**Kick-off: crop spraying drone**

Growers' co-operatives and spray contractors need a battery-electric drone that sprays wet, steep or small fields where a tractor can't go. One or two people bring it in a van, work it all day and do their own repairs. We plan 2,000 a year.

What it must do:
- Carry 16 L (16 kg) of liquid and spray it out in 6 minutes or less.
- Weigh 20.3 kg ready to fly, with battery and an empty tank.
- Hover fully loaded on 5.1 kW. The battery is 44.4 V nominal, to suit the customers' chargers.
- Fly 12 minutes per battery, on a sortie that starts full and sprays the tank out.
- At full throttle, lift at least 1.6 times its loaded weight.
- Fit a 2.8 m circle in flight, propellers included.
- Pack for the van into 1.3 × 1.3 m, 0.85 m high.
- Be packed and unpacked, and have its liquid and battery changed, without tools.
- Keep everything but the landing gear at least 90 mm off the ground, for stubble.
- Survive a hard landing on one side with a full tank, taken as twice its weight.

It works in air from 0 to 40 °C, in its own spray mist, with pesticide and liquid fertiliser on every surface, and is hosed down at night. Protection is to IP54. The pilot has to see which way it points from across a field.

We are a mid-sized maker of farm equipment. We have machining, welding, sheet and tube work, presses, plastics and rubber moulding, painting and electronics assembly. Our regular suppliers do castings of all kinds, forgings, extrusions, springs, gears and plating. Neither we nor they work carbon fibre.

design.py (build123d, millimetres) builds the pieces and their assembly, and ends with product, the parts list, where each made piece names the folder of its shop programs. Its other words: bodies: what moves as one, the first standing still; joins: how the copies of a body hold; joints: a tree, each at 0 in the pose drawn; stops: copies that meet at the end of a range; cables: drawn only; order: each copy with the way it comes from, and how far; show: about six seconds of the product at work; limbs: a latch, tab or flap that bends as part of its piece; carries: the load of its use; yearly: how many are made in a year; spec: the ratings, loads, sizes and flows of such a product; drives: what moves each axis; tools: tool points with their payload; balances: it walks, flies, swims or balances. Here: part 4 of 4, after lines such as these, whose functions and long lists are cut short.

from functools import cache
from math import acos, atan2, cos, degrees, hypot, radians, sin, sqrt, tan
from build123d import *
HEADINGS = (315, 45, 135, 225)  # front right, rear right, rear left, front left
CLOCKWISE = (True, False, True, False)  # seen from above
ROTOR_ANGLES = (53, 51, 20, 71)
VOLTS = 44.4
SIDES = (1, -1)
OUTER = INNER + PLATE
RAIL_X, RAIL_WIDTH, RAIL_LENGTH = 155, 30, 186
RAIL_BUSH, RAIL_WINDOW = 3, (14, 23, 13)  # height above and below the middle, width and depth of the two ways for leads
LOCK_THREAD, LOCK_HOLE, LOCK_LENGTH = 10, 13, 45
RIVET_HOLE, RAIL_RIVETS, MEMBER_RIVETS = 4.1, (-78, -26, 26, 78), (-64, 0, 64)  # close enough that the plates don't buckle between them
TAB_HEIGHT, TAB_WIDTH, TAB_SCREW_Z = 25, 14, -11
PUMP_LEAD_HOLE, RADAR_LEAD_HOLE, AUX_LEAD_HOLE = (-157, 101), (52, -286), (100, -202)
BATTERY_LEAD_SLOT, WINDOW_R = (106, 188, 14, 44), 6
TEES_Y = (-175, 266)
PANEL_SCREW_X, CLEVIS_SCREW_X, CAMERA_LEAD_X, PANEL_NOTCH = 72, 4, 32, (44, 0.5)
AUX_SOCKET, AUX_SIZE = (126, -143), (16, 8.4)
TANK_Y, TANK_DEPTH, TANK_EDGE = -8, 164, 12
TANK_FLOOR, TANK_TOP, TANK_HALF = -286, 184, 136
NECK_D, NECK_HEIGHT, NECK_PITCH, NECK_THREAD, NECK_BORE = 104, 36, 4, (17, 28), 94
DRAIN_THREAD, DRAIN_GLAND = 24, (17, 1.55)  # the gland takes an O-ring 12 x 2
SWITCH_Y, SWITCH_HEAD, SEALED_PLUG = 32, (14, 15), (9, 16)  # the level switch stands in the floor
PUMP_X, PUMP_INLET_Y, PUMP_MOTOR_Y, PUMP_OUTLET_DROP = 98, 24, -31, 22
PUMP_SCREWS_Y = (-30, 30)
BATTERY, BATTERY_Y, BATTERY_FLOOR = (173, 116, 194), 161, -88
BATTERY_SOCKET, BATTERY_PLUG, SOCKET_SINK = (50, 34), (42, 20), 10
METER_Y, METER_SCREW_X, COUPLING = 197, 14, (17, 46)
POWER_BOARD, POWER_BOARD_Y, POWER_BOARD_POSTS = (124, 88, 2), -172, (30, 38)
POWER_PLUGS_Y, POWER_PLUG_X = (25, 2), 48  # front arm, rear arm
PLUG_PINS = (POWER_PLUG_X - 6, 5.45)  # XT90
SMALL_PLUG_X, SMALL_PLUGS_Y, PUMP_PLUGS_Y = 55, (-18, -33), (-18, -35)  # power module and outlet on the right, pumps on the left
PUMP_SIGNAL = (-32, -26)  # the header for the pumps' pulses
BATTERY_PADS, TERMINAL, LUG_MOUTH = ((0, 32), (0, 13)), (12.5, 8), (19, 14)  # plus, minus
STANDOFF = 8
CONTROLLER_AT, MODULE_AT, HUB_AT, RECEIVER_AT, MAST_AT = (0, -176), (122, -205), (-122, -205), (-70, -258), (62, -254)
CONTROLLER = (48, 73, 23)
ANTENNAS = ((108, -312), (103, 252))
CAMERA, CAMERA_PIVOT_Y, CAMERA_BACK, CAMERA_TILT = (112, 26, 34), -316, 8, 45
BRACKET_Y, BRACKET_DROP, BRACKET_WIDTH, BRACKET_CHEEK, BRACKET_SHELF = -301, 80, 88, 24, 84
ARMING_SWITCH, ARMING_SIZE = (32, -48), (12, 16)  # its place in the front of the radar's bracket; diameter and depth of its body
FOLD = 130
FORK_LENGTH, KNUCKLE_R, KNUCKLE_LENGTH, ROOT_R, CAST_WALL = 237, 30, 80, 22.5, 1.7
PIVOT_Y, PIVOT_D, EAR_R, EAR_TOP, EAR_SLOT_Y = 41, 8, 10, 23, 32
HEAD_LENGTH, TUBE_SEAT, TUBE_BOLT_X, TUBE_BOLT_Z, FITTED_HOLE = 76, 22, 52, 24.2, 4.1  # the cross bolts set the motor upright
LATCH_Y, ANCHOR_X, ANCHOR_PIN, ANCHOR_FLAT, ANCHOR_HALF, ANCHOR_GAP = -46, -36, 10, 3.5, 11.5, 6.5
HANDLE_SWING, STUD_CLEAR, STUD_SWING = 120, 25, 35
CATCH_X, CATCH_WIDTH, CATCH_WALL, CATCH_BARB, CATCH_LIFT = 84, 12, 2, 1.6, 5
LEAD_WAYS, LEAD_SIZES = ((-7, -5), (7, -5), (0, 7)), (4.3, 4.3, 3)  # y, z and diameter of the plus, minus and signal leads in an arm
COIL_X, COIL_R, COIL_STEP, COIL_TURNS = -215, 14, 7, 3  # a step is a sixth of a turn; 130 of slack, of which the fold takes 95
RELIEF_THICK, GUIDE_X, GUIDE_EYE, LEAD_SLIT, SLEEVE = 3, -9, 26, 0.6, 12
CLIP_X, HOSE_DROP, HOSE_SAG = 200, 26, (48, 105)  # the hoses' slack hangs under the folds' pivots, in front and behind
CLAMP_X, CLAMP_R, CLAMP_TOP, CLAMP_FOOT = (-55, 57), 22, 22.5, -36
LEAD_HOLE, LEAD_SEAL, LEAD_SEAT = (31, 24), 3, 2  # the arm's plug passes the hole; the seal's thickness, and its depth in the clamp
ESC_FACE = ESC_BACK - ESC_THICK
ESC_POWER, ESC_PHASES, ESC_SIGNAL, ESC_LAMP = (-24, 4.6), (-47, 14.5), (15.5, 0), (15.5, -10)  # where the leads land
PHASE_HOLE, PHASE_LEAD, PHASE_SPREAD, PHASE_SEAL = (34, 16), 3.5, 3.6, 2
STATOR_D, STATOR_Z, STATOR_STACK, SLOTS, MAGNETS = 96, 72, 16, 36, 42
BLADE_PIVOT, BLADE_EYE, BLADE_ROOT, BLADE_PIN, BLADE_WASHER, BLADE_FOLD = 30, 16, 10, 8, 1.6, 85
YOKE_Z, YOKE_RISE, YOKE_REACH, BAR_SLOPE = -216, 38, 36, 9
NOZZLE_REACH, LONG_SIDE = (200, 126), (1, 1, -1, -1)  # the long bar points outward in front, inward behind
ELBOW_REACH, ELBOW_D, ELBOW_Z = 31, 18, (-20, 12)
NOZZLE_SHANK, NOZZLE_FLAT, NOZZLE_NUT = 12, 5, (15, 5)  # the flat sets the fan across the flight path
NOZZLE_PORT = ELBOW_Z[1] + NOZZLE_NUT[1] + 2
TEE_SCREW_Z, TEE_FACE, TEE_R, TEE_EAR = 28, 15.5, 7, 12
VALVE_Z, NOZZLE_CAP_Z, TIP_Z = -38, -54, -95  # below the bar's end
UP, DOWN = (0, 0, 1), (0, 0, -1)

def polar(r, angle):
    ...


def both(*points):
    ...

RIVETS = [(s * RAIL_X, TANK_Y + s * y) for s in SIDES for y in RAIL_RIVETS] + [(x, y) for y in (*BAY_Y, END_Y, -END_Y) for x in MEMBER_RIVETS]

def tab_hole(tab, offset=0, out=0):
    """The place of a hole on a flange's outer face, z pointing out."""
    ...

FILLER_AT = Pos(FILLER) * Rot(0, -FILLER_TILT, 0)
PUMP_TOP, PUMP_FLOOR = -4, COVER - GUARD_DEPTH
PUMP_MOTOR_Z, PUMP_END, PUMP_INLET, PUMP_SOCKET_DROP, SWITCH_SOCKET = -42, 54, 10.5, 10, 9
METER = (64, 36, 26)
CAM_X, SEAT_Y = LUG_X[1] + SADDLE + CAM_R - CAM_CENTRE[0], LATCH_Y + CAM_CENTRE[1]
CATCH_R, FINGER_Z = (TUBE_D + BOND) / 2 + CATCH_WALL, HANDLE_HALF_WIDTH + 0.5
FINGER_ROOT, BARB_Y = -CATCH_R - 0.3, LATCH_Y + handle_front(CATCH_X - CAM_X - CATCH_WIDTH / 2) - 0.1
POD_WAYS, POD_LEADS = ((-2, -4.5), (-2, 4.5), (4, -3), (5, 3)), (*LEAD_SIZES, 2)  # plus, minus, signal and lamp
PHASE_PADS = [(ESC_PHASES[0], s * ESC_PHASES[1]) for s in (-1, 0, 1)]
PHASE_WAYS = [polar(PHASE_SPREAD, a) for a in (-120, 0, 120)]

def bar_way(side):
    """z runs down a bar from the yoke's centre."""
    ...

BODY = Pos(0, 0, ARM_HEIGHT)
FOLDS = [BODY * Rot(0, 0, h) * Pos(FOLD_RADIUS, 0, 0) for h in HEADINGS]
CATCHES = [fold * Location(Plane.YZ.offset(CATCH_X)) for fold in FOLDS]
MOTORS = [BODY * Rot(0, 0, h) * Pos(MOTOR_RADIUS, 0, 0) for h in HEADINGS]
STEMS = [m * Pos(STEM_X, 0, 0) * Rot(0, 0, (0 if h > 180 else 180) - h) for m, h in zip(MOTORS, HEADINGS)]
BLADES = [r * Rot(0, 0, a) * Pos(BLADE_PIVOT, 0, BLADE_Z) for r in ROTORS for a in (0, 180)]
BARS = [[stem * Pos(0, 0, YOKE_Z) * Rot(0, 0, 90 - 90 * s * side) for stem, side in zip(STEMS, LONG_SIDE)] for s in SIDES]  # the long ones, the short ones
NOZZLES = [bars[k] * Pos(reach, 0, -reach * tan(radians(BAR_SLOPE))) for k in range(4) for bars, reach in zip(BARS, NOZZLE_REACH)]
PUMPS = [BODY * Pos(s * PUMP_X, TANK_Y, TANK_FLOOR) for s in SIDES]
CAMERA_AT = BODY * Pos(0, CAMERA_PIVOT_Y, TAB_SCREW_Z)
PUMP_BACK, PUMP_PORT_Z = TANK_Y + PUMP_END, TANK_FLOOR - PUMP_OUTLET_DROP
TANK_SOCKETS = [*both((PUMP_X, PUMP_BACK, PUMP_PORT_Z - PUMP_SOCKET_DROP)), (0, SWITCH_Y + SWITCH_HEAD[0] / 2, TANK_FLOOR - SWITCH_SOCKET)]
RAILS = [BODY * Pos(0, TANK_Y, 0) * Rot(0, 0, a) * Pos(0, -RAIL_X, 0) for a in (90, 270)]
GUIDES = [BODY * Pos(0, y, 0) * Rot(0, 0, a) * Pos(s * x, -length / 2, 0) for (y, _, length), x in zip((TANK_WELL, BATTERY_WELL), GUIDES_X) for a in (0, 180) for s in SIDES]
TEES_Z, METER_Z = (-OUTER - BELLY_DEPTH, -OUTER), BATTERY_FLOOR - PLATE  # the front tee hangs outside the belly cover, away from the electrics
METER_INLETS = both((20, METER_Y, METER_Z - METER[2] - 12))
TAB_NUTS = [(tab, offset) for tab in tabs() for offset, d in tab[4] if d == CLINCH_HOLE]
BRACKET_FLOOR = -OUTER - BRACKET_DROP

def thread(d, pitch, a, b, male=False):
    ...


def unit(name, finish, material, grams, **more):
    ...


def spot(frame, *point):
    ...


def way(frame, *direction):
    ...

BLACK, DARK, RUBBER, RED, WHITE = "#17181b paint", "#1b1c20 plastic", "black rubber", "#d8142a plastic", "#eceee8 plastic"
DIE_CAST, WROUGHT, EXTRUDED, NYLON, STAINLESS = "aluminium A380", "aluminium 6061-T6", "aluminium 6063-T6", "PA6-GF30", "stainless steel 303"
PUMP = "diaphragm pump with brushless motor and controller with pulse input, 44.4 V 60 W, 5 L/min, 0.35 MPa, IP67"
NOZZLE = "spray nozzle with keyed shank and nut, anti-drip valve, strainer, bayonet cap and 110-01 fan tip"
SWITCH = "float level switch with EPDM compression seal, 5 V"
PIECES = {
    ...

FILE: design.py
    "Pump": unit(PUMP, DARK, "PA6", 330, threads=[thread(4, 0.7, (0, y, PUMP_FLOOR), (0, y, PUMP_FLOOR + 9)) for y in PUMP_SCREWS_Y]), "Pump rotor": unit(PUMP, BLACK, "steel", 58),
    "Flow meter": unit("two-channel flow meter with 8 mm push-in ports, 5 V", "white plastic", "acetal (POM)", 55, threads=[thread(4, 0.7, (x, 0, 0), (x, 0, -8)) for x, _ in both((METER_SCREW_X, 0))]),
    "Level switch": unit(SWITCH, DARK, "PP", 10), "Switch seal": unit(SWITCH, RUBBER, "rubber EPDM", 2),
    "Strainer": unit("suction strainer with EPDM grommet for a 16 mm hole", RUBBER, "rubber EPDM", 4),
    "Vent": unit("push-in rubber breather valve for a 12 mm hole", DARK, "rubber EPDM", 2),
    "Drain valve": unit("drain cock M12 x 1.5", "#9fae98 plastic", "PP", 13, threads=[thread(12, 1.5, (0, 0, DRAIN_GLAND[1]), (0, 0, DRAIN_THREAD), True)]),
    "Hose coupling": unit("quick coupling for 8 mm hose, with a shut-off valve in each half", DARK, "PP", 11),
    "Lock insert": unit("long-shank rivet nut M10, aluminium", "aluminium", "aluminium", 5, set=True, threads=[thread(LOCK_THREAD, 1.5, (0, 0, 1), (0, 0, -RAIL_WIDTH))]),
    "Lock screw": unit("thumb screw M10 x 45, glass-filled nylon", DARK, NYLON, 10, threads=[thread(LOCK_THREAD, 1.5, (0, 0, 0), (0, 0, -LOCK_LENGTH), True)]),

    **{name: unit(f"cable grommet for a {hole} mm hole", RUBBER, "rubber EPDM", grams) for name, hole, grams in (
        ("Pump lead grommet", "20 x 1.5", 0.8), ("Floor grommet", "12 x 1.5", 0.5), ("Member grommet", "12 x 1.2", 0.4), ("Camera lead grommet", "8 x 1.5", 0.3), ("Battery lead grommet", "44 x 14 x 1.5", 1.5))},
    **dict.fromkeys(("Frame rivet", "Catch rivet"), unit("blind rivet ISO 15977 4 x 8, aluminium", BLACK, "aluminium", 0.4, set=True)), "Sealed plug": unit("push-pull plug, 3 poles, keyed, IP67", DARK, "PA6", 3),
    "Hose clamp": unit("ear clamp for 8 mm hose, stainless", "stainless steel", "stainless steel 304", 0.8),
    "Main tee": unit("push-in tee 8 mm", DARK, "PBT", 12), "Nozzle tee": unit("push-in tee 8 to 6 mm", DARK, "PBT", 10), "Hose clip": unit("cable tie with hose saddle, 40 and 8 mm", DARK, "PA6", 2, flexible=True),
    "Nozzle body": unit(NOZZLE, DARK, "acetal (POM)", 25, threads=[thread(2 * NOZZLE_FLAT, 1, (0, 0, ELBOW_Z[1] - 2), (0, 0, NOZZLE_PORT), True)]),
    "Nozzle nut": unit(NOZZLE, DARK, "acetal (POM)", 1, threads=[thread(2 * NOZZLE_FLAT, 1, (0, 0, 0), (0, 0, NOZZLE_NUT[1]))]),
    "Nozzle cap": unit(NOZZLE, "#16966a plastic", "acetal (POM)", 8), "Nozzle tip": unit(NOZZLE, "#e8722a plastic", "acetal (POM)", 2),
}

ARMS = range(4)
ARM_NAMES = ("front right", "rear right", "rear left", "front left")
OUTWARD = [way(f, 1, 0, 0) for f in FOLDS]


def of(k, name, count=1):
    """The copies of a piece in the k-th arm or pump."""
    return [f"{name}-{k * count + i + 1}" for i in range(count)]


def one(k, name):
    return of(k, name)[0]


def some(k, *names):
    return [copy for name in names for copy in (of(k, *name) if isinstance(name, tuple) else of(k, name))]


def blade(k, i):
    return f"Blade {'CW' if CLOCKWISE[k] else 'CCW'}-{k // 2 * 2 + i + 1}"


def named(k, what):
    return f"{ARM_NAMES[k]} {what}"


# ---------------------------------------------------------------- what moves
BODIES = {"frame": ["Bottom plate-1"], "camera": ["Camera-1", *of(0, "Camera lamp", 2)], "filler cap": ["Filler cap-1", "Filler seal-1", "Vent-1"], "right pump": ["Pump rotor-1"], "left pump": ["Pump rotor-2"]}
JOINTS = [
    {"name": "camera tilt", "type": "hinge", "on": "frame", "moves": "camera", "at": spot(CAMERA_AT, 0, 0, 0), "axis": [1, 0, 0], "range": [0, CAMERA_TILT], "holds_by": ["Camera clevis-1", "Camera-1"]},
    {"name": "filler cap", "type": "screw", "on": "frame", "moves": "filler cap", "at": spot(BODY * FILLER_AT, 0, 0, 0), "axis": way(FILLER_AT, *UP), "pitch": NECK_PITCH, "range": [0, 360 * (NECK_THREAD[1] - NECK_THREAD[0] + 2) / NECK_PITCH], "comes_out": True},
    *({"name": name, "type": "hinge", "on": "frame", "moves": name, "at": spot(pump, 0, PUMP_MOTOR_Y, PUMP_MOTOR_Z), "axis": UP} for name, pump in zip(("right pump", "left pump"), PUMPS)),
]
DRIVES = [{"joint": name, "by": some(k, "Pump", "Pump rotor"), "rated": 0.12, "peak": 0.2, "speed": 24000, "brake": False} for k, name in enumerate(("right pump", "left pump"))]
STOPS = [{"joint": "camera tilt", "at": at, "between": ["Camera-1", "Camera clevis-1"]} for at in (0, CAMERA_TILT)]
UNLATCHED, STOWED, LIMBS = {}, {}, []
for k in ARMS:
    arm, rotor, stud, handle, fold, catch = (named(k, what) for what in ("arm", "rotor", "latch stud", "latch handle", "fold", "catch"))
    BODIES[arm] = some(k, "Arm head", ("Pivot bush", 2), "Arm tube", "Strain relief", "Tube bolt", "Tube nut", "Hose clip", "Tube clamp", ("Pinch screw", 2), ("Pinch nut", 2), "Lamp lens", "Arm lamp", "Pod floor", "Motor pod",
                       ("Pod screw", 4), "Floor screw", "Thermal pad", "Phase seal", "Speed controller", ("Controller screw", 4), "Motor base", ("Motor screw", 4), "Stator", ("Bearing outer ring", 2), "Bearing spacer",
                       "Stem flange", ("Flange screw", 4), "Spray stem", "Stem screw", ("Yoke shell", 2), "Yoke screw", "Nozzle tee", "Tee screw", "Long bar", "Short bar", ("Nozzle elbow", 2), ("Nozzle body", 2), ("Nozzle tip", 2), ("Nozzle cap", 2),
                       ("Nozzle nut", 2), "Stem nut", "Cam saddle", "Safety catch", "Catch rivet", "Clamp bolt", "Clamp nut", "Lead seal", "Pod gasket")
    BODIES[rotor] = some(k, "Rotor bell", "Magnet ring", "Motor shaft", ("Bearing inner ring", 2), "Preload washer", "Shaft washer", "Shaft screw", "Propeller hub", "Hub cap", ("Hub screw", 4), ("Blade pin", 2),
                         ("Blade screw washer", 2), ("Blade screw", 2), ("Blade washer", 4))
    BODIES[stud], BODIES[handle] = some(k, "Anchor pin", "Latch stud", "Cam pin", "Latch spring", "Latch nut"), some(k, "Latch handle")
    UNLATCHED[k] = {catch: CATCH_LIFT, handle: -HANDLE_SWING, stud: -STUD_CLEAR}
    LIMBS.append({"name": catch, "of": one(k, "Safety catch"), "box": [[BARB_Y - 13, 4, -CATCH_WIDTH], [FINGER_ROOT, 16, CATCH_WIDTH]],
                  "at": spot(CATCHES[k], FINGER_ROOT, FINGER_Z + CATCH_WALL / 2, 0), "axis": way(CATCHES[k], *DOWN), "range": [0, CATCH_LIFT]})
    STOWED[k] = {rotor: (HEADINGS[k] + 270 - ROTOR_ANGLES[k]) % 360 - 180, named(k, "blade 1"): BLADE_FOLD, named(k, "blade 2"): -BLADE_FOLD}
    JOINTS += [
        # The latch holds the arm open; the sprung pivot holds it wherever else it is left
        {"name": fold, "type": "hinge", "on": "frame", "moves": arm, "at": spot(FOLDS[k], 0, PIVOT_Y, 0), "axis": UP, "range": [0, FOLD], "after": UNLATCHED[k] | STOWED[k], "holds_by": [of(k, "Pivot bush", 2)[1], one(k, "Hinge fork")]},
        {"name": stud, "type": "hinge", "on": "frame", "moves": stud, "at": spot(FOLDS[k], ANCHOR_X, LATCH_Y, 0), "axis": UP, "range": [-STUD_SWING, 0], "after": {catch: CATCH_LIFT, handle: -HANDLE_SWING}, "holds_by": "hand"},
        {"name": handle, "type": "hinge", "on": stud, "moves": handle, "at": spot(FOLDS[k], CAM_X, LATCH_Y, 0), "axis": UP, "range": [-HANDLE_SWING, 0], "after": {catch: CATCH_LIFT},
         "holds_by": some(k, "Latch handle", "Cam saddle")},
        {"name": rotor, "type": "hinge", "on": arm, "moves": rotor, "at": spot(MOTORS[k], 0, 0, STATOR_Z), "axis": UP},
    ]
    DRIVES.append({"joint": rotor, "by": some(k, "Stator", "Magnet ring"), "rated": 4, "peak": 7, "speed": 4200 * 6, "brake": False})
    STOPS += [{"joint": fold, "at": at, "between": some(k, "Arm head", "Hinge fork")} for at in (0, FOLD)]
    STOPS += [{"joint": stud, "at": -STUD_SWING, "between": some(k, "Latch stud", "Hinge fork")}, {"joint": stud, "at": 0, "between": some(k, "Latch stud", "Arm head")},
              {"joint": handle, "at": -HANDLE_SWING, "between": some(k, "Latch handle", "Latch stud")}, {"joint": handle, "at": 0, "between": some(k, "Latch handle", "Safety catch")}]
    for i in (0, 1):
        name = named(k, f"blade {i + 1}")
        BODIES[name] = [blade(k, i), of(k, "Blade bush", 2)[i]]
        JOINTS.append({"name": name, "type": "hinge", "on": rotor, "moves": name, "at": spot(BLADES[2 * k + i], 0, 0, 0), "axis": UP, "range": [-BLADE_FOLD, BLADE_FOLD], "holds_by": [of(k, "Blade washer", 4)[2 * i + 1], blade(k, i)]})
        STOPS += [{"joint": name, "at": s * BLADE_FOLD, "between": [blade(k, i), one(k, "Propeller hub")]} for s in SIDES]

# ---------------------------------------------------------------- joins
DECK_NAMES = ("Flight controller-1", "Power module-1", "Bus hub-1", "Receiver-1")
DECK_NUTS, TOP_RIVETS, BOTTOM_RIVETS = of(0, "Clinch nut", 17)[13:], of(0, "Frame rivet", len(RIVETS)), of(1, "Frame rivet", len(RIVETS))
RIVETED = [copy for name, rivets in (("Side rail", RAIL_RIVETS), ("Bay member", MEMBER_RIVETS), ("End member", MEMBER_RIVETS)) for copy in of(0, name, 2) for _ in rivets]
ON_BOARD = some(0, ("Arm plug", 4), ("Small plug", 2), ("Pump plug", 2), ("Battery terminal", 2))
JOINS = [
    *([copy, "Bottom plate-1", "press"] for copy in some(0, ("Clinch nut", 13), ("Standoff", 4))),
    *([copy, "Power board-1", "solder"] for copy in ON_BOARD),
    *([copy, "Top plate-1", "press"] for copy in DECK_NUTS),
    # a blind rivet swells in both holes and bulges behind them
    *([copy, other, "crimp"] for copies, plate in ((TOP_RIVETS, "Top plate-1"), (BOTTOM_RIVETS, "Bottom plate-1")) for copy, member in zip(copies, RIVETED) for other in (plate, member)),
    *([copy, other, "press"] for copy, other in zip(of(0, "Sealed plug", 3), ("Pump-1", "Pump-2", "Level switch-1"))),
    *([pad, other, "glue"] for pad, name, seat in zip(of(0, "Damper pad", 4), DECK_NAMES, ("Controller deck-1", *["Top plate-1"] * 3)) for other in (name, seat)),  # adhesive on both faces
    ["Canopy gasket-1", "Top plate-1", "glue"], ["Accessory socket-1", "Belly cover-1", "press"], ["Arming switch-1", "Radar bracket-1", "press"], ["Battery plug-1", "Battery-1", "press"],
    ["Battery strap-1", "Battery-1", "tie"], ["Battery strap-1", "Battery tray-1", "tie"], ["Tank-1", "Top plate-1", "rests"], ["Switch seal-1", "Tank-1", "press"],
    ["Filler neck-1", "Tank-1", "weld"], ["Drain boss-1", "Tank-1", "weld"], ["Vent-1", "Filler cap-1", "press"], ["Filler seal-1", "Filler cap-1", "press"],
    *([copy, "Bottom plate-1", "press"] for copy in some(0, "Pump lead grommet", ("Floor grommet", 2), "Camera lead grommet")),
    *([copy, "End member-1", "press"] for copy in of(0, "Member grommet", 4)), ["Battery lead grommet-1", "Top plate-1", "press"],
    *([copy, "Tank-1", "press"] for copy in of(0, "Tank insert", 8)), *([copy, "Flow meter-1", "press"] for copy in of(0, "Hose coupling", 2)),
    *([copy, plate, "glue"] for copy in of(0, "Well guide", len(GUIDES)) for plate in ("Top plate-1", "Bottom plate-1")), ["Bay seal-1", "Bay member-1", "glue"],
    *([copy, one(k, "Side rail"), "press"] for k in (0, 1) for copy in of(k, "Rail bush", 2)),
    *(join for k in (0, 1) for join in ([*some(k, "Lock insert", "Side rail"), "crimp"], [one(k, "Strainer"), "Tank-1", "press"], [*some(k, "Strainer", "Pump"), "press"], [*some(k, "Hose clamp", "Pump"), "clamp"])),
]
for k in ARMS:
    JOINS += [[*some(k, a, b), how] for a, b, how in (
        ("Cable seal", "Hinge fork", "press"), ("Strain relief", "Arm tube", "press"), ("Phase seal", "Motor pod", "press"), ("Arm tube", "Arm head", "glue"), ("Hose clip", "Arm tube", "clamp"), ("Tube clamp", "Arm tube", "clamp"), ("Lamp lens", "Arm tube", "glue"),
        ("Lead guide", "Hinge fork", "glue"), ("Cam saddle", "Arm head", "press"), ("Catch rivet", "Safety catch", "crimp"), ("Catch rivet", "Arm tube", "crimp"), ("Lead seal", "Tube clamp", "press"), ("Pod gasket", "Pod floor", "glue"),
        ("Arm lamp", "Lamp lens", "glue"), ("Thermal pad", "Motor pod", "glue"), ("Stator", "Motor base", "glue"), ("Magnet ring", "Rotor bell", "glue"), ("Motor shaft", "Rotor bell", "press"))]
    JOINS += [[blade(k, i), bush, "overmould"] for i, bush in enumerate(of(k, "Blade bush", 2))]
    JOINS += [[tube, shell, "glue"] for tube in some(k, "Spray stem", "Long bar", "Short bar") for shell in of(k, "Yoke shell", 2)]
    JOINS += [[copy, one(k, seat), "press"] for name, seat in (("Pivot bush", "Arm head"), ("Blade pin", "Propeller hub")) for copy in of(k, name, 2)]
    # The bearings are a close sliding fit, held between shoulders and preloaded by the wave washer
    JOINS += [[copy, one(k, seat), "press"] for name, seat in (("Bearing outer ring", "Motor base"), ("Bearing inner ring", "Motor shaft")) for copy in of(k, name, 2)]
    JOINS += [[bar, elbow, "glue"] for bar, elbow in zip(some(k, "Long bar", "Short bar"), of(k, "Nozzle elbow", 2))]


# ---------------------------------------------------------------- order of assembly
def put(copies, source=None, travel=30):
    return {"put": [copies] if isinstance(copies, str) else list(copies), **({"from": list(source), "travel": travel} if source else {})}


def group(name, steps, source, travel):
    return [{"group": name, "steps": steps}, put(f"@{name}", source, travel)]


def back(direction):
    return [-v for v in direction]


def drive_steps(k):
    """A tube through the open tower backs the upper bearing as the shaft goes in; the lower one follows, pushed on both rings, with the shaft's head on the anvil."""
    outer, inner = of(k, "Bearing outer ring", 2), of(k, "Bearing inner ring", 2)
    return [
        put(one(k, "Motor base")), put(one(k, "Stator"), UP, 35), put([outer[1], inner[1]], DOWN, 45), put(one(k, "Preload washer"), UP, 10),
        *group(named(k, "bell"), [put(one(k, "Rotor bell")), put(one(k, "Magnet ring"), DOWN, 10), put(one(k, "Motor shaft"), UP, 60)], UP, 45),
        put(one(k, "Bearing spacer"), DOWN, 35), put([outer[0], inner[0]], DOWN, 15),
        put(one(k, "Shaft washer"), DOWN, 10), put(one(k, "Shaft screw"), DOWN, 15), put(one(k, "Motor pod"), DOWN, 15), put(of(k, "Motor screw", 4), DOWN, 45), put(some(k, "Thermal pad", "Phase seal"), DOWN),
        put(one(k, "Speed controller"), DOWN), put(of(k, "Controller screw", 4), DOWN), *group(named(k, "floor"), [put(one(k, "Pod floor")), put(one(k, "Pod gasket"), UP, 10)], DOWN, 10),
        put(one(k, "Floor screw"), DOWN, 15),
    ]


def arm_steps(k):
    """The arm is built on the bench. The drive's leads go through it plug first, and the slit seals are shut round them."""
    out, side, bushes = OUTWARD[k], way(FOLDS[k], 0, 1, 0), of(k, "Pivot bush", 2)
    tube = group(named(k, "tube"), [put(one(k, "Arm tube")), put(one(k, "Strain relief"), back(out), 10)], out, 60)
    head = [put(one(k, "Arm head")), put(bushes[0], UP, 15), put(bushes[1], DOWN, 15), put(one(k, "Cam saddle"), out, 15), *tube, put(one(k, "Tube bolt"), UP, 65), put(one(k, "Tube nut"), DOWN, 15)]
    return [
        put(one(k, "Hinge fork")), put(one(k, "Lead guide"), out, 25), put(one(k, "Anchor pin"), UP, 45), put(one(k, "Latch stud"), out, 60), put(one(k, "Latch spring"), back(out), 20), put(one(k, "Latch nut"), back(out), 15),
        *group(named(k, "boom"), head, out, 50), put(one(k, "Pivot bolt"), UP, 55), put(one(k, "Pivot spring"), DOWN, 10), put(one(k, "Pivot washer"), DOWN, 10), put(one(k, "Pivot screw"), DOWN, 20),
        *group(named(k, "lever"), [put(one(k, "Latch handle")), put(one(k, "Cam pin"), UP, 20)], out, 70), put(one(k, "Safety catch"), out, 360), put(one(k, "Catch rivet"), side, 15), put(one(k, "Hose clip"), out, 240),
        put(one(k, "Tube clamp"), out, 120), put(one(k, "Lead seal"), UP, 10), *group(named(k, "drive"), drive_steps(k), UP, 20), put(of(k, "Pod screw", 4), DOWN, 15),
        put(one(k, "Clamp bolt"), back(side), 55), put(one(k, "Clamp nut"), side, 15), put(of(k, "Pinch screw", 2), back(side), 25), put(of(k, "Pinch nut", 2), side, 15),
        *group(named(k, "lamp"), [put(one(k, "Lamp lens")), put(one(k, "Arm lamp"), back(out), 20)], out, 20), put(one(k, "Cable seal"), back(out), 15),
    ]


def spray_steps(k):
    side, shells, elbows, bodies = way(STEMS[k], 0, 1, 0), of(k, "Yoke shell", 2), of(k, "Nozzle elbow", 2), of(k, "Nozzle body", 2)
    steps = [put(shells[1]), put(some(k, "Spray stem", "Long bar", "Short bar"), side), put(shells[0], side), put(one(k, "Yoke screw"), back(side), 15)]
    steps += [put(elbow, way(bars[k] * bar_way(1), *UP)) for elbow, bars in zip(elbows, BARS)]
    steps += [put(bodies, DOWN, 45), put(of(k, "Nozzle tip", 2), DOWN), put(of(k, "Nozzle cap", 2), DOWN, 45), put(of(k, "Nozzle nut", 2), UP, 15)]
    return [put(one(k, "Stem flange"), DOWN, 10), put(of(k, "Flange screw", 4), DOWN, 35), *group(named(k, "spray bar"), steps, DOWN, 25), put(one(k, "Stem screw"), side, 40), put(one(k, "Stem nut"), back(side), 15),
            put(one(k, "Nozzle tee"), side, 20), put(one(k, "Tee screw"), side, 20)]


def propeller_steps(k):
    washers = of(k, "Blade washer", 4)
    hub = group(named(k, "hub"), [put(one(k, "Propeller hub")), put(of(k, "Blade pin", 2), DOWN, 20)], UP, 30)
    blades = [step for i, bush in enumerate(of(k, "Blade bush", 2)) for step in group(named(k, f"bushed blade {i + 1}"), [put(bush), put(blade(k, i), UP)], UP, 30)]
    return [*hub, put(washers[0::2], UP), *blades, put(washers[1::2], UP), put(one(k, "Hub cap"), UP), put(of(k, "Hub screw", 4), UP),
            put(of(k, "Blade screw washer", 2), UP), put(of(k, "Blade screw", 2), UP)]


def tank_steps():
    steps = [put("Tank-1"), put("Filler neck-1", NECK_WAY, 20), put("Drain boss-1", DOWN, 20), put("Drain seal-1", DOWN, 10), put("Drain valve-1", DOWN, 30), put(of(0, "Tank insert", 8), DOWN, 20),
             put(of(0, "Strainer", 2), DOWN), put(some(0, "Level switch", "Switch seal"), DOWN, 55)]
    for k in (0, 1):
        pump = [put(one(k, "Pump guard")), put(some(k, "Pump", "Pump rotor"), UP, 90), put(of(k, "Pump screw", 2), DOWN, 15)]
        steps += [*group(f"pump {k + 1}", pump, DOWN, 30), put(of(k, "Guard screw", 4), DOWN, 15), put(one(k, "Hose clamp"), REAR, 15)]
    return steps


FRONT, REAR, RIGHT, LEFT = (0, -1, 0), (0, 1, 0), (1, 0, 0), (-1, 0, 0)
TAB_WAYS = [way(tab_hole(tab), *UP) for tab, _ in TAB_NUTS]
NECK_WAY = way(FILLER_AT, *UP)
ORDER = [
    put("Bottom plate-1"), *(put(f"Clinch nut-{i + 1}", back(w), 10) for i, w in enumerate(TAB_WAYS)), put(of(0, "Clinch nut", 13)[8:], UP, 10), put(of(0, "Standoff", 4), DOWN, 15),
    put(some(0, "Pump lead grommet", ("Floor grommet", 2)), UP, 10), put("Camera lead grommet-1", FRONT, 10),
    *(step for k, w in enumerate((RIGHT, LEFT)) for step in group(
        f"rail {k + 1}", [put(one(k, "Side rail")), put(one(k, "Lock insert"), w, 35), *(put(bush, way(RAILS[k], s, 0, 0), 10) for bush, s in zip(of(k, "Rail bush", 2), SIDES))], UP, 30)),
    put(some(0, ("Bay member", 2), ("End member", 2)), UP), put(BOTTOM_RIVETS, DOWN, 15), put("Bay seal-1", REAR, 20), put(of(0, "Member grommet", 2), REAR, 8), put(of(1, "Member grommet", 2), FRONT, 8),
    put(of(0, "Crush sleeve", 8), UP, 55), *group("power", [put("Power board-1"), put(ON_BOARD, UP, 15)], UP, 30), put(of(0, "Power board screw", 4), UP, 15),
    put(of(0, "Cable lug", 2), UP, 15), put(of(0, "Terminal screw", 2), UP, 15),
    *group("tray", [put("Battery tray-1"), put("Flow meter-1", DOWN, 10), put(of(0, "Meter screw", 2), UP, 15), put(of(0, "Hose coupling", 2), DOWN, 20)], DOWN, 20),
    put(of(0, "Tray screw", 4), DOWN, 15), put(of(0, "Tray nut", 4), UP, 15),
    *group("radar", [put("Radar bracket-1"), put("Arming switch-1", FRONT, 25), put("Radar-1", DOWN, 10), put(of(0, "Radar screw", 4), UP, 15)], DOWN, 20), put(of(0, "Bracket screw", 2), UP, 15), put(of(0, "Bracket nut", 2), DOWN, 15),
    put(of(0, "Rod antenna", 4), DOWN, 15), put(of(0, "Antenna nut", 4), UP, 15),
    *group("deck", [put("Top plate-1"), put(DECK_NUTS, DOWN, 10), put("Battery lead grommet-1", UP, 10), put("Antenna mast-1", UP, 15), put("Mast nut-1", DOWN, 15), put("Satellite antenna-1", UP, 15)], UP, 30),
    put(TOP_RIVETS, UP, 15), *(put(f"Well guide-{i + 1}", way(place, *REAR), 15) for i, place in enumerate(GUIDES)),
    *(step for k in ARMS for step in group(named(k, "unit"), arm_steps(k), OUTWARD[k], 220)), put(of(0, "Fork bolt", 16), UP, 65), put(of(0, "Fork nut", 16), DOWN, 15),
    *(step for k, (name, w) in enumerate((("Right leg-1", LEFT), ("Left leg-1", RIGHT))) for step in group(f"leg {k + 1}", [put(name), put(of(k, "Leg seat", 2), w, 60)], DOWN, 20)),
    put(some(0, ("Seat bolt", 4), ("Leg bolt", 4)), UP, 100), put(of(0, "Leg nut", 4), DOWN, 15),
    put("Controller deck-1", UP, 10), put(of(0, "Deck screw", 4), UP, 10), put(of(0, "Damper pad", 4), UP, 10), put(DECK_NAMES, UP),
    {"group": "belly", "steps": [put("Belly cover-1"), put("Accessory socket-1", DOWN, 20)]}, {"put": ["@belly"], "path": [[0, 0, -25], [0, 80, 0], [0, 0, -450]]}, put(of(0, "Belly screw", 4), DOWN, 50),
    put(of(0, "Main tee", 2), DOWN, 15), put(["Front tee screw-1", "Main tee screw-1"], DOWN, 15), put("Camera clevis-1", FRONT, 40), put(of(0, "Clevis screw", 2), FRONT, 40),
    *group("camera", [put("Camera-1"), put(of(0, "Camera lamp", 2), FRONT, 10)], FRONT, 40), put("Camera bolt-1", RIGHT, 40), put("Camera nut-1", LEFT, 15),
    put("Nose panel-1", UP, 80), put(of(0, "Cover screw", 6)[4:], FRONT, 40), put(of(0, "Strap hook", 2), UP), put(of(0, "Hook screw", 4), UP, 20),
    *group("tank", tank_steps(), UP, 450), put("Lock screw-1", RIGHT, 50), put("Lock screw-2", LEFT, 50), put(of(0, "Sealed plug", 3), REAR, 20),
    *(step for k in ARMS for step in spray_steps(k)),
    put("Canopy gasket-1", UP, 20), put("Canopy-1", UP, 200), *(put(f"Cover screw-{i + 1}", w, 15) for i, w in enumerate(TAB_WAYS[:4])),
    *(step for k in ARMS for step in propeller_steps(k)),
    put("Battery-1", UP, 130), {"put": ["Battery strap-1"], "in_place": "tied"}, put("Battery plug-1", UP, 20),
    *group("cap", [put("Filler cap-1"), put("Filler seal-1", back(NECK_WAY), 45), put("Vent-1", NECK_WAY, 15)], NECK_WAY, 45),
]


# ---------------------------------------------------------------- leads and hoses
def lead(d, finish, *stretches, limp=True):
    """A lead along corner points, each stretch (body, frame, points); it rounds each corner with a radius of 3.3 diameters, a stiff hose as widely as it can.
    A corner on a hinge's axis names both bodies."""
    corners = [(body, Vector(spot(frame, *p))) for body, frame, points in stretches for p in points]
    runs = [b[1] - a[1] for a, b in zip(corners, corners[1:])]
    through = [(*corners[0], runs[0].normalized())]
    for (body, p), a, b in zip(corners[1:], runs, runs[1:]):
        u, v = a.normalized(), b.normalized()
        reach = max(3.3 * d * tan(radians(u.get_angle(v)) / 2), 0 if limp else 0.45 * min(a.length, b.length))
        before, after = (body, body) if isinstance(body, str) else body
        through += [(before, p - u * reach, u), (after, p + v * reach, v)] if reach > 0.5 else [(before, p, u)]
    through.append((*corners[-1], runs[-1].normalized()))
    return {"d": d, "finish": finish, "through": [[body, [round(c, 2) for c in p], [round(c, 4) for c in u]] for body, p, u in through]}


def in_frame(*points):
    return "frame", BODY, points


HOSE, PLUS, MINUS, SIGNAL = "#d9dccf plastic", "red rubber", "black rubber", "white plastic"
PLUG_END, PLUG_Z, SMALL_END, SMALL_Z, DECK_Z = POWER_PLUG_X + 32, -11.3, 75, -13.9, 38
BOARD_TOP = STANDOFF - OUTER + POWER_BOARD[2]
CONTROLLER_FRONT = CONTROLLER_AT[1] - CONTROLLER[1] / 2
RAIL_WAYS = (-8, -2.5, 3, 8)  # side by side in a window of the rail's bushes


def along_rail(side, deck, slot_number):
    """Rearward through a rail, above the lock (1) or below it (-1)."""
    x, z = side * (RAIL_X + RAIL_WAYS[slot_number]), deck * RAIL_WINDOW[0]
    return (side * 112, -122, z), (x, TANK_Y - RAIL_LENGTH / 2 - 10, z), (x, TANK_Y + RAIL_LENGTH / 2 + 13, z)


def coil(y, z):
    """Heat-set slack in the fork: the fold draws it out, and it draws the leads back."""
    steps, start = 6 * COIL_TURNS, degrees(atan2(z, y))
    return [(COIL_X + n * COIL_STEP, *(polar(COIL_R, start + 60 * n) if 0 < n < steps else (y, z))) for n in range(steps + 1)]


def arm_leads(k):
    """Plus and minus from the power board, and the signal from the flight controller, to the speed controller; from there the three phases and the lamp."""
    s, rear, arm = 1 if k < 2 else -1, k in (1, 2), named(k, "arm")
    found = [lead(SLEEVE, "black fabric", ("frame", FOLDS[k], [(-60, 0, 0)]), (arm, FOLDS[k], [(10, 0, 0)]))]  # braided sleeve across the fold
    holes = [(LEAD_HOLE[0] + x, y) for x, y in POD_WAYS]
    for i, ((y, z), d, finish) in enumerate(zip(LEAD_WAYS, LEAD_SIZES, (PLUS, MINUS, SIGNAL))):
        if i < 2:
            plug_y = POWER_BOARD_Y + POWER_PLUGS_Y[rear] - PLUG_PINS[1] * s * (1 - 2 * i)
            start = [(s * PLUG_END, plug_y, PLUG_Z), (s * (92 + 4 * rear), plug_y, PLUG_Z)]
            end = [(*holes[i], 37), (ESC_POWER[0], y / abs(y) * ESC_POWER[1], 30), (ESC_POWER[0], y / abs(y) * ESC_POWER[1], ESC_FACE)]
        else:
            start = [(s * 24, -150 - 12 * rear, DECK_Z), (s * 70, -150 - 12 * rear, DECK_Z), (s * 70, -150 - 12 * rear, 2), (s * 96, -134, 2)]
            end = [(*holes[i], 33), (*ESC_SIGNAL, 33), (*ESC_SIGNAL, ESC_FACE)]
        if rear:
            start += along_rail(s, -1, i)
        found.append(lead(d, finish, in_frame(*start), ("frame", FOLDS[k], [(-FORK_LENGTH - 19, y, z), *coil(y, z), (-60, 0.4 * y, 0.4 * z)]),
                          (arm, FOLDS[k], [(8, 0.4 * y, 0.4 * z), (TUBE_SEAT - 2, y, z), (35, y, z), (70, y or 7, z)]), (arm, MOTORS[k], [(-10, holes[i][1], z), (*holes[i], z), *end])))
    for pad, (x, y) in zip(PHASE_PADS, PHASE_WAYS):
        hole = (PHASE_HOLE[0] + x, y)
        found.append(lead(PHASE_LEAD, MINUS, (arm, MOTORS[k], [(*pad, ESC_FACE), (*pad, 33.3), (*hole, 40), (*hole, STATOR_Z - 4.5)])))
    pad = (ESC_LAMP[0], -ESC_LAMP[1])
    found.append(lead(POD_LEADS[3], SIGNAL, (arm, MOTORS[k], [(*pad, ESC_FACE), (*pad, 34), (*holes[3], 31), (*holes[3], 8), (CLAMP_X[1] - 5, 0, 8)])))
    return found


def arm_hoses(k):
    """From the main tee under the arm to the stem's tee, and from there in an arch to both nozzles."""
    s, rear, arm, tee_y, tee_z = 1 if k < 2 else -1, k in (1, 2), named(k, "arm"), TEE_FACE + TEE_R, YOKE_Z + TEE_SCREW_Z + TEE_EAR
    y, z = TEES_Y[rear], TEES_Z[rear] - TEE_R
    start = [(s * 21, y, z), *([(s * 150, y, z), (s * 235, y + 12, -42)] if rear else [(s * 215, y, z), (s * 272, -236, -44)])]
    found = [lead(8, HOSE, in_frame(*start), (("frame", arm), FOLDS[k], [(0, PIVOT_Y, -HOSE_SAG[rear])]), (arm, FOLDS[k], [(CLIP_X + x, 0, -HOSE_DROP) for x in (-50, 0, 90)]),
                  (arm, STEMS[k], [(0, tee_y, -80), (0, tee_y, tee_z + 22)]), limp=False)]
    for reach, side in zip(NOZZLE_REACH, (LONG_SIDE[k], -LONG_SIDE[k])):
        port = YOKE_Z - reach * tan(radians(BAR_SLOPE)) + NOZZLE_PORT
        arch = [(21, tee_y, tee_z), (40, tee_y, tee_z), (0.65 * reach, tee_y / 2, tee_z + 12), (reach, 0, tee_z - 8), (reach, 0, port)]
        found.append(lead(6, HOSE, (arm, STEMS[k], [(side * x, y, z) for x, y, z in arch]), limp=False))
    return found


def battery_lead(i):
    """Plus (0) or minus (1), from the battery's plug through the right rail to its lug."""
    y, (x, z), pad = BATTERY_Y + BATTERY_SOCKET[1] + (-4.5, 4.5)[i], ((RAIL_X - 6.5, 12), (RAIL_X + 4, 16))[i], POWER_BOARD_Y + BATTERY_PADS[i][1]
    slot_x, top, low, mouth = BATTERY_LEAD_SLOT[0], BATTERY_FLOOR + BATTERY[2] + 9, (15, 6)[i], (LUG_MOUTH[0], BOARD_TOP + TERMINAL[1] + LUG_MOUTH[1])
    return lead(8, (PLUS, MINUS)[i], in_frame((71, y, top), (slot_x, y, top), (slot_x, y, low), (slot_x, 138 + 12 * i, low), (x, 96, z), (x, -104, z), (x + 104 + pad, pad, 16),
                                              (mouth[0] + 16 - mouth[1], pad, 16), (mouth[0], pad, mouth[1])))


def to_the_tank(slot_number, *onward):
    """Along the left rail and down through the grommet behind it."""
    *rail, (x, _, z) = along_rail(-1, 1, slot_number)
    hole = (PUMP_LEAD_HOLE[0] - 0.55 * RAIL_WAYS[slot_number], PUMP_LEAD_HOLE[1] + (2.5 if slot_number % 2 else -2))
    return *rail, (x, hole[1], z), (*hole, -8), (*hole, -52), *onward


def plug_end(socket):
    return socket[0], socket[1] + SEALED_PLUG[1], socket[2]


# Supply rails
#   44.4 V, 12S battery, 115 A in a loaded hover and 290 A peak: anti-spark plug, 6 AWG leads, lugs on the power board's M6 terminals; pulling the plug isolates everything
#   44.4 V, 29 A and 73 A peak to each arm: XT90 plug, 12 AWG pair through fork and tube, speed controller, which cuts off at 80 A, three phase leads to the stator
#   44.4 V, 1.5 A to each pump: fuse, MR30 plug and a lead of three cores; the third is its pulse, which comes from the flight controller by a header on the power board; with no pulse the pump stands
#   44.4 V, 1.5 A to the power module, 4 A to the accessory socket: fuses and XT30 plugs
#   12 V 3 A from the power module to the bus hub, and from its outlets to radar and receiver; the receiver feeds the camera and its lamps
#   5 V 3 A from the power module to the flight controller, which feeds the satellite antenna; 5 V from the bus hub's sensor ports to flow meter and level switch
#   12 V 0.5 A on each speed controller: gate drivers and arm lamp; its signal lead brings the throttle and takes back speed, current and heat, and it stops when the throttle is lost
# Signal leads end in keyed plugs that are not drawn, and each aerial lead is a coaxial pair drawn as one
# There is no brake, encoder or wired stop button: the radio disarms rotors and pumps. While the arming switch is off, the flight controller sends no throttle, except in flight, where it ignores the switch.
PUMP_HEADER = (PUMP_SIGNAL[0], POWER_BOARD_Y + PUMP_SIGNAL[1])
CABLES = [
    *(cable for k in ARMS for cable in arm_leads(k) + arm_hoses(k)), battery_lead(0), battery_lead(1),
    *(lead(4, MINUS, in_frame((-SMALL_END, POWER_BOARD_Y + y, SMALL_Z), (-94 - 6 * i, POWER_BOARD_Y + y, SMALL_Z), (-106 - 6 * i, POWER_BOARD_Y + y + 14, RAIL_WINDOW[0]),
                              *to_the_tank(i, (-112, 92, -115), (socket[0] + 12, 92, -215), (socket[0] + 12, 92, socket[2]), (socket[0], 74, socket[2]), plug_end(socket))))
      for i, (y, socket) in enumerate(zip(PUMP_PLUGS_Y, TANK_SOCKETS))),
    lead(3, SIGNAL, in_frame((-24, -176, DECK_Z), (-42, -176, DECK_Z), (-42, -184, 14), (*PUMP_HEADER, 2), (*PUMP_HEADER, BOARD_TOP))),  # the pumps' pulses, from the flight controller
    lead(3, SIGNAL, in_frame((-105, -186, DECK_Z), (-105, -172, DECK_Z), (-84, -160, DECK_Z), (-84, -160, 17), *to_the_tank(2, (-110, 150, -125), (-10, 150, -105), (-10, METER_Y - 18, -105)))),
    lead(3, SIGNAL, in_frame((-112, -186, DECK_Z), (-112, -164, DECK_Z), (-88, -146, DECK_Z + 5), (-88, -146, 19), *to_the_tank(3, (0, 90, -240), (0, 90, TANK_SOCKETS[2][2]), plug_end(TANK_SOCKETS[2])))),
    lead(3.5, PLUS, in_frame((SMALL_END, -190, SMALL_Z), (88, -190, SMALL_Z), (88, -190, 12), (84, -168, DECK_Z), (112, -168, DECK_Z), (112, -188, DECK_Z))),
    lead(3.5, PLUS, in_frame((SMALL_END, -205, SMALL_Z), (AUX_LEAD_HOLE[0], -205, SMALL_Z), (AUX_LEAD_HOLE[0], -200, -55), (AUX_SOCKET[0], -168, -55), (*AUX_SOCKET[:1], AUX_SOCKET[1] - 4.2, -55))),
    lead(3, SIGNAL, in_frame((95, -212, DECK_Z), (50, -212, DECK_Z), (40, -192, DECK_Z), (24, -192, DECK_Z))),  # power module to flight controller
    lead(3, SIGNAL, in_frame((-96, -212, DECK_Z), (-50, -212, DECK_Z), (-40, -192, DECK_Z), (-24, -192, DECK_Z))),  # bus hub to flight controller
    lead(3, PLUS, in_frame((95, -216, 33), (60, -218, 33), (-60, -218, 33), (-96, -218, 33))),  # power module to bus hub
    lead(3, PLUS, in_frame((-114, -224, DECK_Z), (-114, -250, DECK_Z), (-98, -250, DECK_Z))),  # bus hub to receiver
    lead(3, SIGNAL, in_frame((-42, -244, DECK_Z), (-12, -244, DECK_Z), (-12, CONTROLLER_FRONT, DECK_Z))),  # receiver to flight controller
    lead(3, MINUS, in_frame((MAST_AT[0] - 28, MAST_AT[1], 92), (12, MAST_AT[1], 92), (12, -240, 44), (12, CONTROLLER_FRONT, 44))),  # satellite antenna
    lead(3, MINUS, in_frame((*RADAR_LEAD_HOLE, BRACKET_FLOOR), (*RADAR_LEAD_HOLE, 6), (20, -274, 12), (20, -274, DECK_Z), (3, -226, 42), (-70, -222, 42), (-96, -221, 42))),  # radar to bus hub
    lead(2, SIGNAL, in_frame(*((ARMING_SWITCH[0], BRACKET_Y + y, ARMING_SWITCH[1] - OUTER) for y in (ARMING_SIZE[1], 30)), (50, -283.6, -58), (50, -283.6, -4), (29, -267, -4), (29, -267, DECK_Z),
                             (17, -232, DECK_Z), (17, CONTROLLER_FRONT, DECK_Z))),  # arming switch to flight controller
    lead(3, MINUS, ("camera", CAMERA_AT, [(CAMERA_LEAD_X, -CAMERA_BACK, 0)]), in_frame((CAMERA_LEAD_X, -278, TAB_SCREW_Z), (-12, -274, TAB_SCREW_Z), (-12, -274, DECK_Z), (-42, -274, DECK_Z))),
    *(lead(2, MINUS, in_frame((s * ANTENNAS[0][0], ANTENNAS[0][1], -17.5), (s * ANTENNAS[0][0], ANTENNAS[0][1], 14), (s * 60, -274, 19), (-24 + 3 * s, -268 - s, 16), (-24 + 3 * s, -268 - s, 45), (-42, -268 - 2 * s, 45))) for s in SIDES),
    *(lead(2, MINUS, in_frame((s * ANTENNAS[1][0], ANTENNAS[1][1], -17.5), (s * ANTENNAS[1][0], ANTENNAS[1][1], 0), (s * ANTENNAS[1][0], 134, 0), *along_rail(s, -1, 3)[::-1],
                              (s * 60, -146, 4), (s * 60, -176, 4), (s * 60, -176, 60), (-60 + 6 * s, -215, 60), (-60 + 6 * s, -222, 45), (-60 + 6 * s, -234, 45))) for s in SIDES),
    *(lead(8, HOSE, in_frame((s * PUMP_X, PUMP_BACK + 15, PUMP_PORT_Z), (s * PUMP_X, 112, PUMP_PORT_Z), (x, y, z - COUPLING[1] - 50), (x, y, z - COUPLING[1])), limp=False) for s, (x, y, z) in zip(SIDES, METER_INLETS)),
    lead(8, HOSE, in_frame((44, METER_Y, METER_Z - 16), (78, METER_Y, METER_Z - 16), (70, 318, -70), (0, 318, TEES_Z[1] - TEE_R), (0, TEES_Y[1] + 22, TEES_Z[1] - TEE_R))),
    lead(8, HOSE, in_frame((-44, METER_Y, METER_Z - 16), (-130, METER_Y, METER_Z - 16), *((x, y, TEES_Z[0] - TEE_R) for x, y in ((-146, 60), (-146, -120), (0, -120), (0, TEES_Y[0] + 22))))),
]

# The stretches between the hoses: tank to each pump's outlet, the flow meter's two channels, and a nozzle from its port to its tip
FLOWS = [
    *({"of": "water", "bar": 0.05, "in": spot(BODY * FILLER_AT, 0, 0, 0), "out": spot(pump, 0, PUMP_BACK - TANK_Y + 11, PUMP_PORT_Z - TANK_FLOOR)} for pump in PUMPS),
    *({"of": "water", "bar": 3.5, "in": spot(BODY, s * 20, METER_Y, METER_Z - METER[2] - 8), "out": spot(BODY, s * 40, METER_Y, METER_Z - 16)} for s in SIDES),
    {"of": "water", "bar": 3.5, "in": spot(NOZZLES[0], 0, 0, ELBOW_Z[1]), "out": spot(NOZZLES[0], 0, 0, TIP_Z + 6)},
]
SPIN = {named(k, "rotor"): -1 if CLOCKWISE[k] else 1 for k in ARMS}
product = {
    "name": "Four-rotor crop spraying drone",
    "yearly": 2000,
    "pieces": PIECES,
    "bodies": BODIES,
    "joins": JOINS,
    "joints": JOINTS,
    "stops": STOPS,
    "limbs": LIMBS,
    "drives": DRIVES,
    "tools": [{"on": "Tank-1", "at": spot(BODY, 0, TANK_Y, -100), "payload_kg": 16}],
    "balances": True,
    "cables": CABLES,
    "order": ORDER,
    "show": [
        {"move": {"camera tilt": 30, **{name: 1440 * s for name, s in SPIN.items()}, "right pump": 1440, "left pump": 1440}, "seconds": 3.2, "steady": True},
        {"move": {**{name: value + (1440 * SPIN[name] if name in SPIN else 0) for k in ARMS for name, value in STOWED[k].items()}, **{named(k, "catch"): CATCH_LIFT for k in ARMS}}, "seconds": 0.8},
        {"move": {named(k, "latch handle"): -HANDLE_SWING for k in ARMS}, "seconds": 0.6},
        {"move": {name: value for k in ARMS for name, value in ((named(k, "latch stud"), -STUD_CLEAR), (named(k, "catch"), 0))}, "seconds": 0.4},
        {"move": {named(k, "fold"): FOLD for k in ARMS}, "seconds": 1.5},
    ],
    "carries": [{"on": ["Tank-1"], "newtons": 160}],
    "spec": {"grams": 20300, "volts": VOLTS, "watts": 5100, "ip": 54, "run_hours": 0.2, "flows": FLOWS, "loads": [{"on": one(k, "Tube clamp"), "newtons": 200, "way": UP} for k in ARMS]},
}
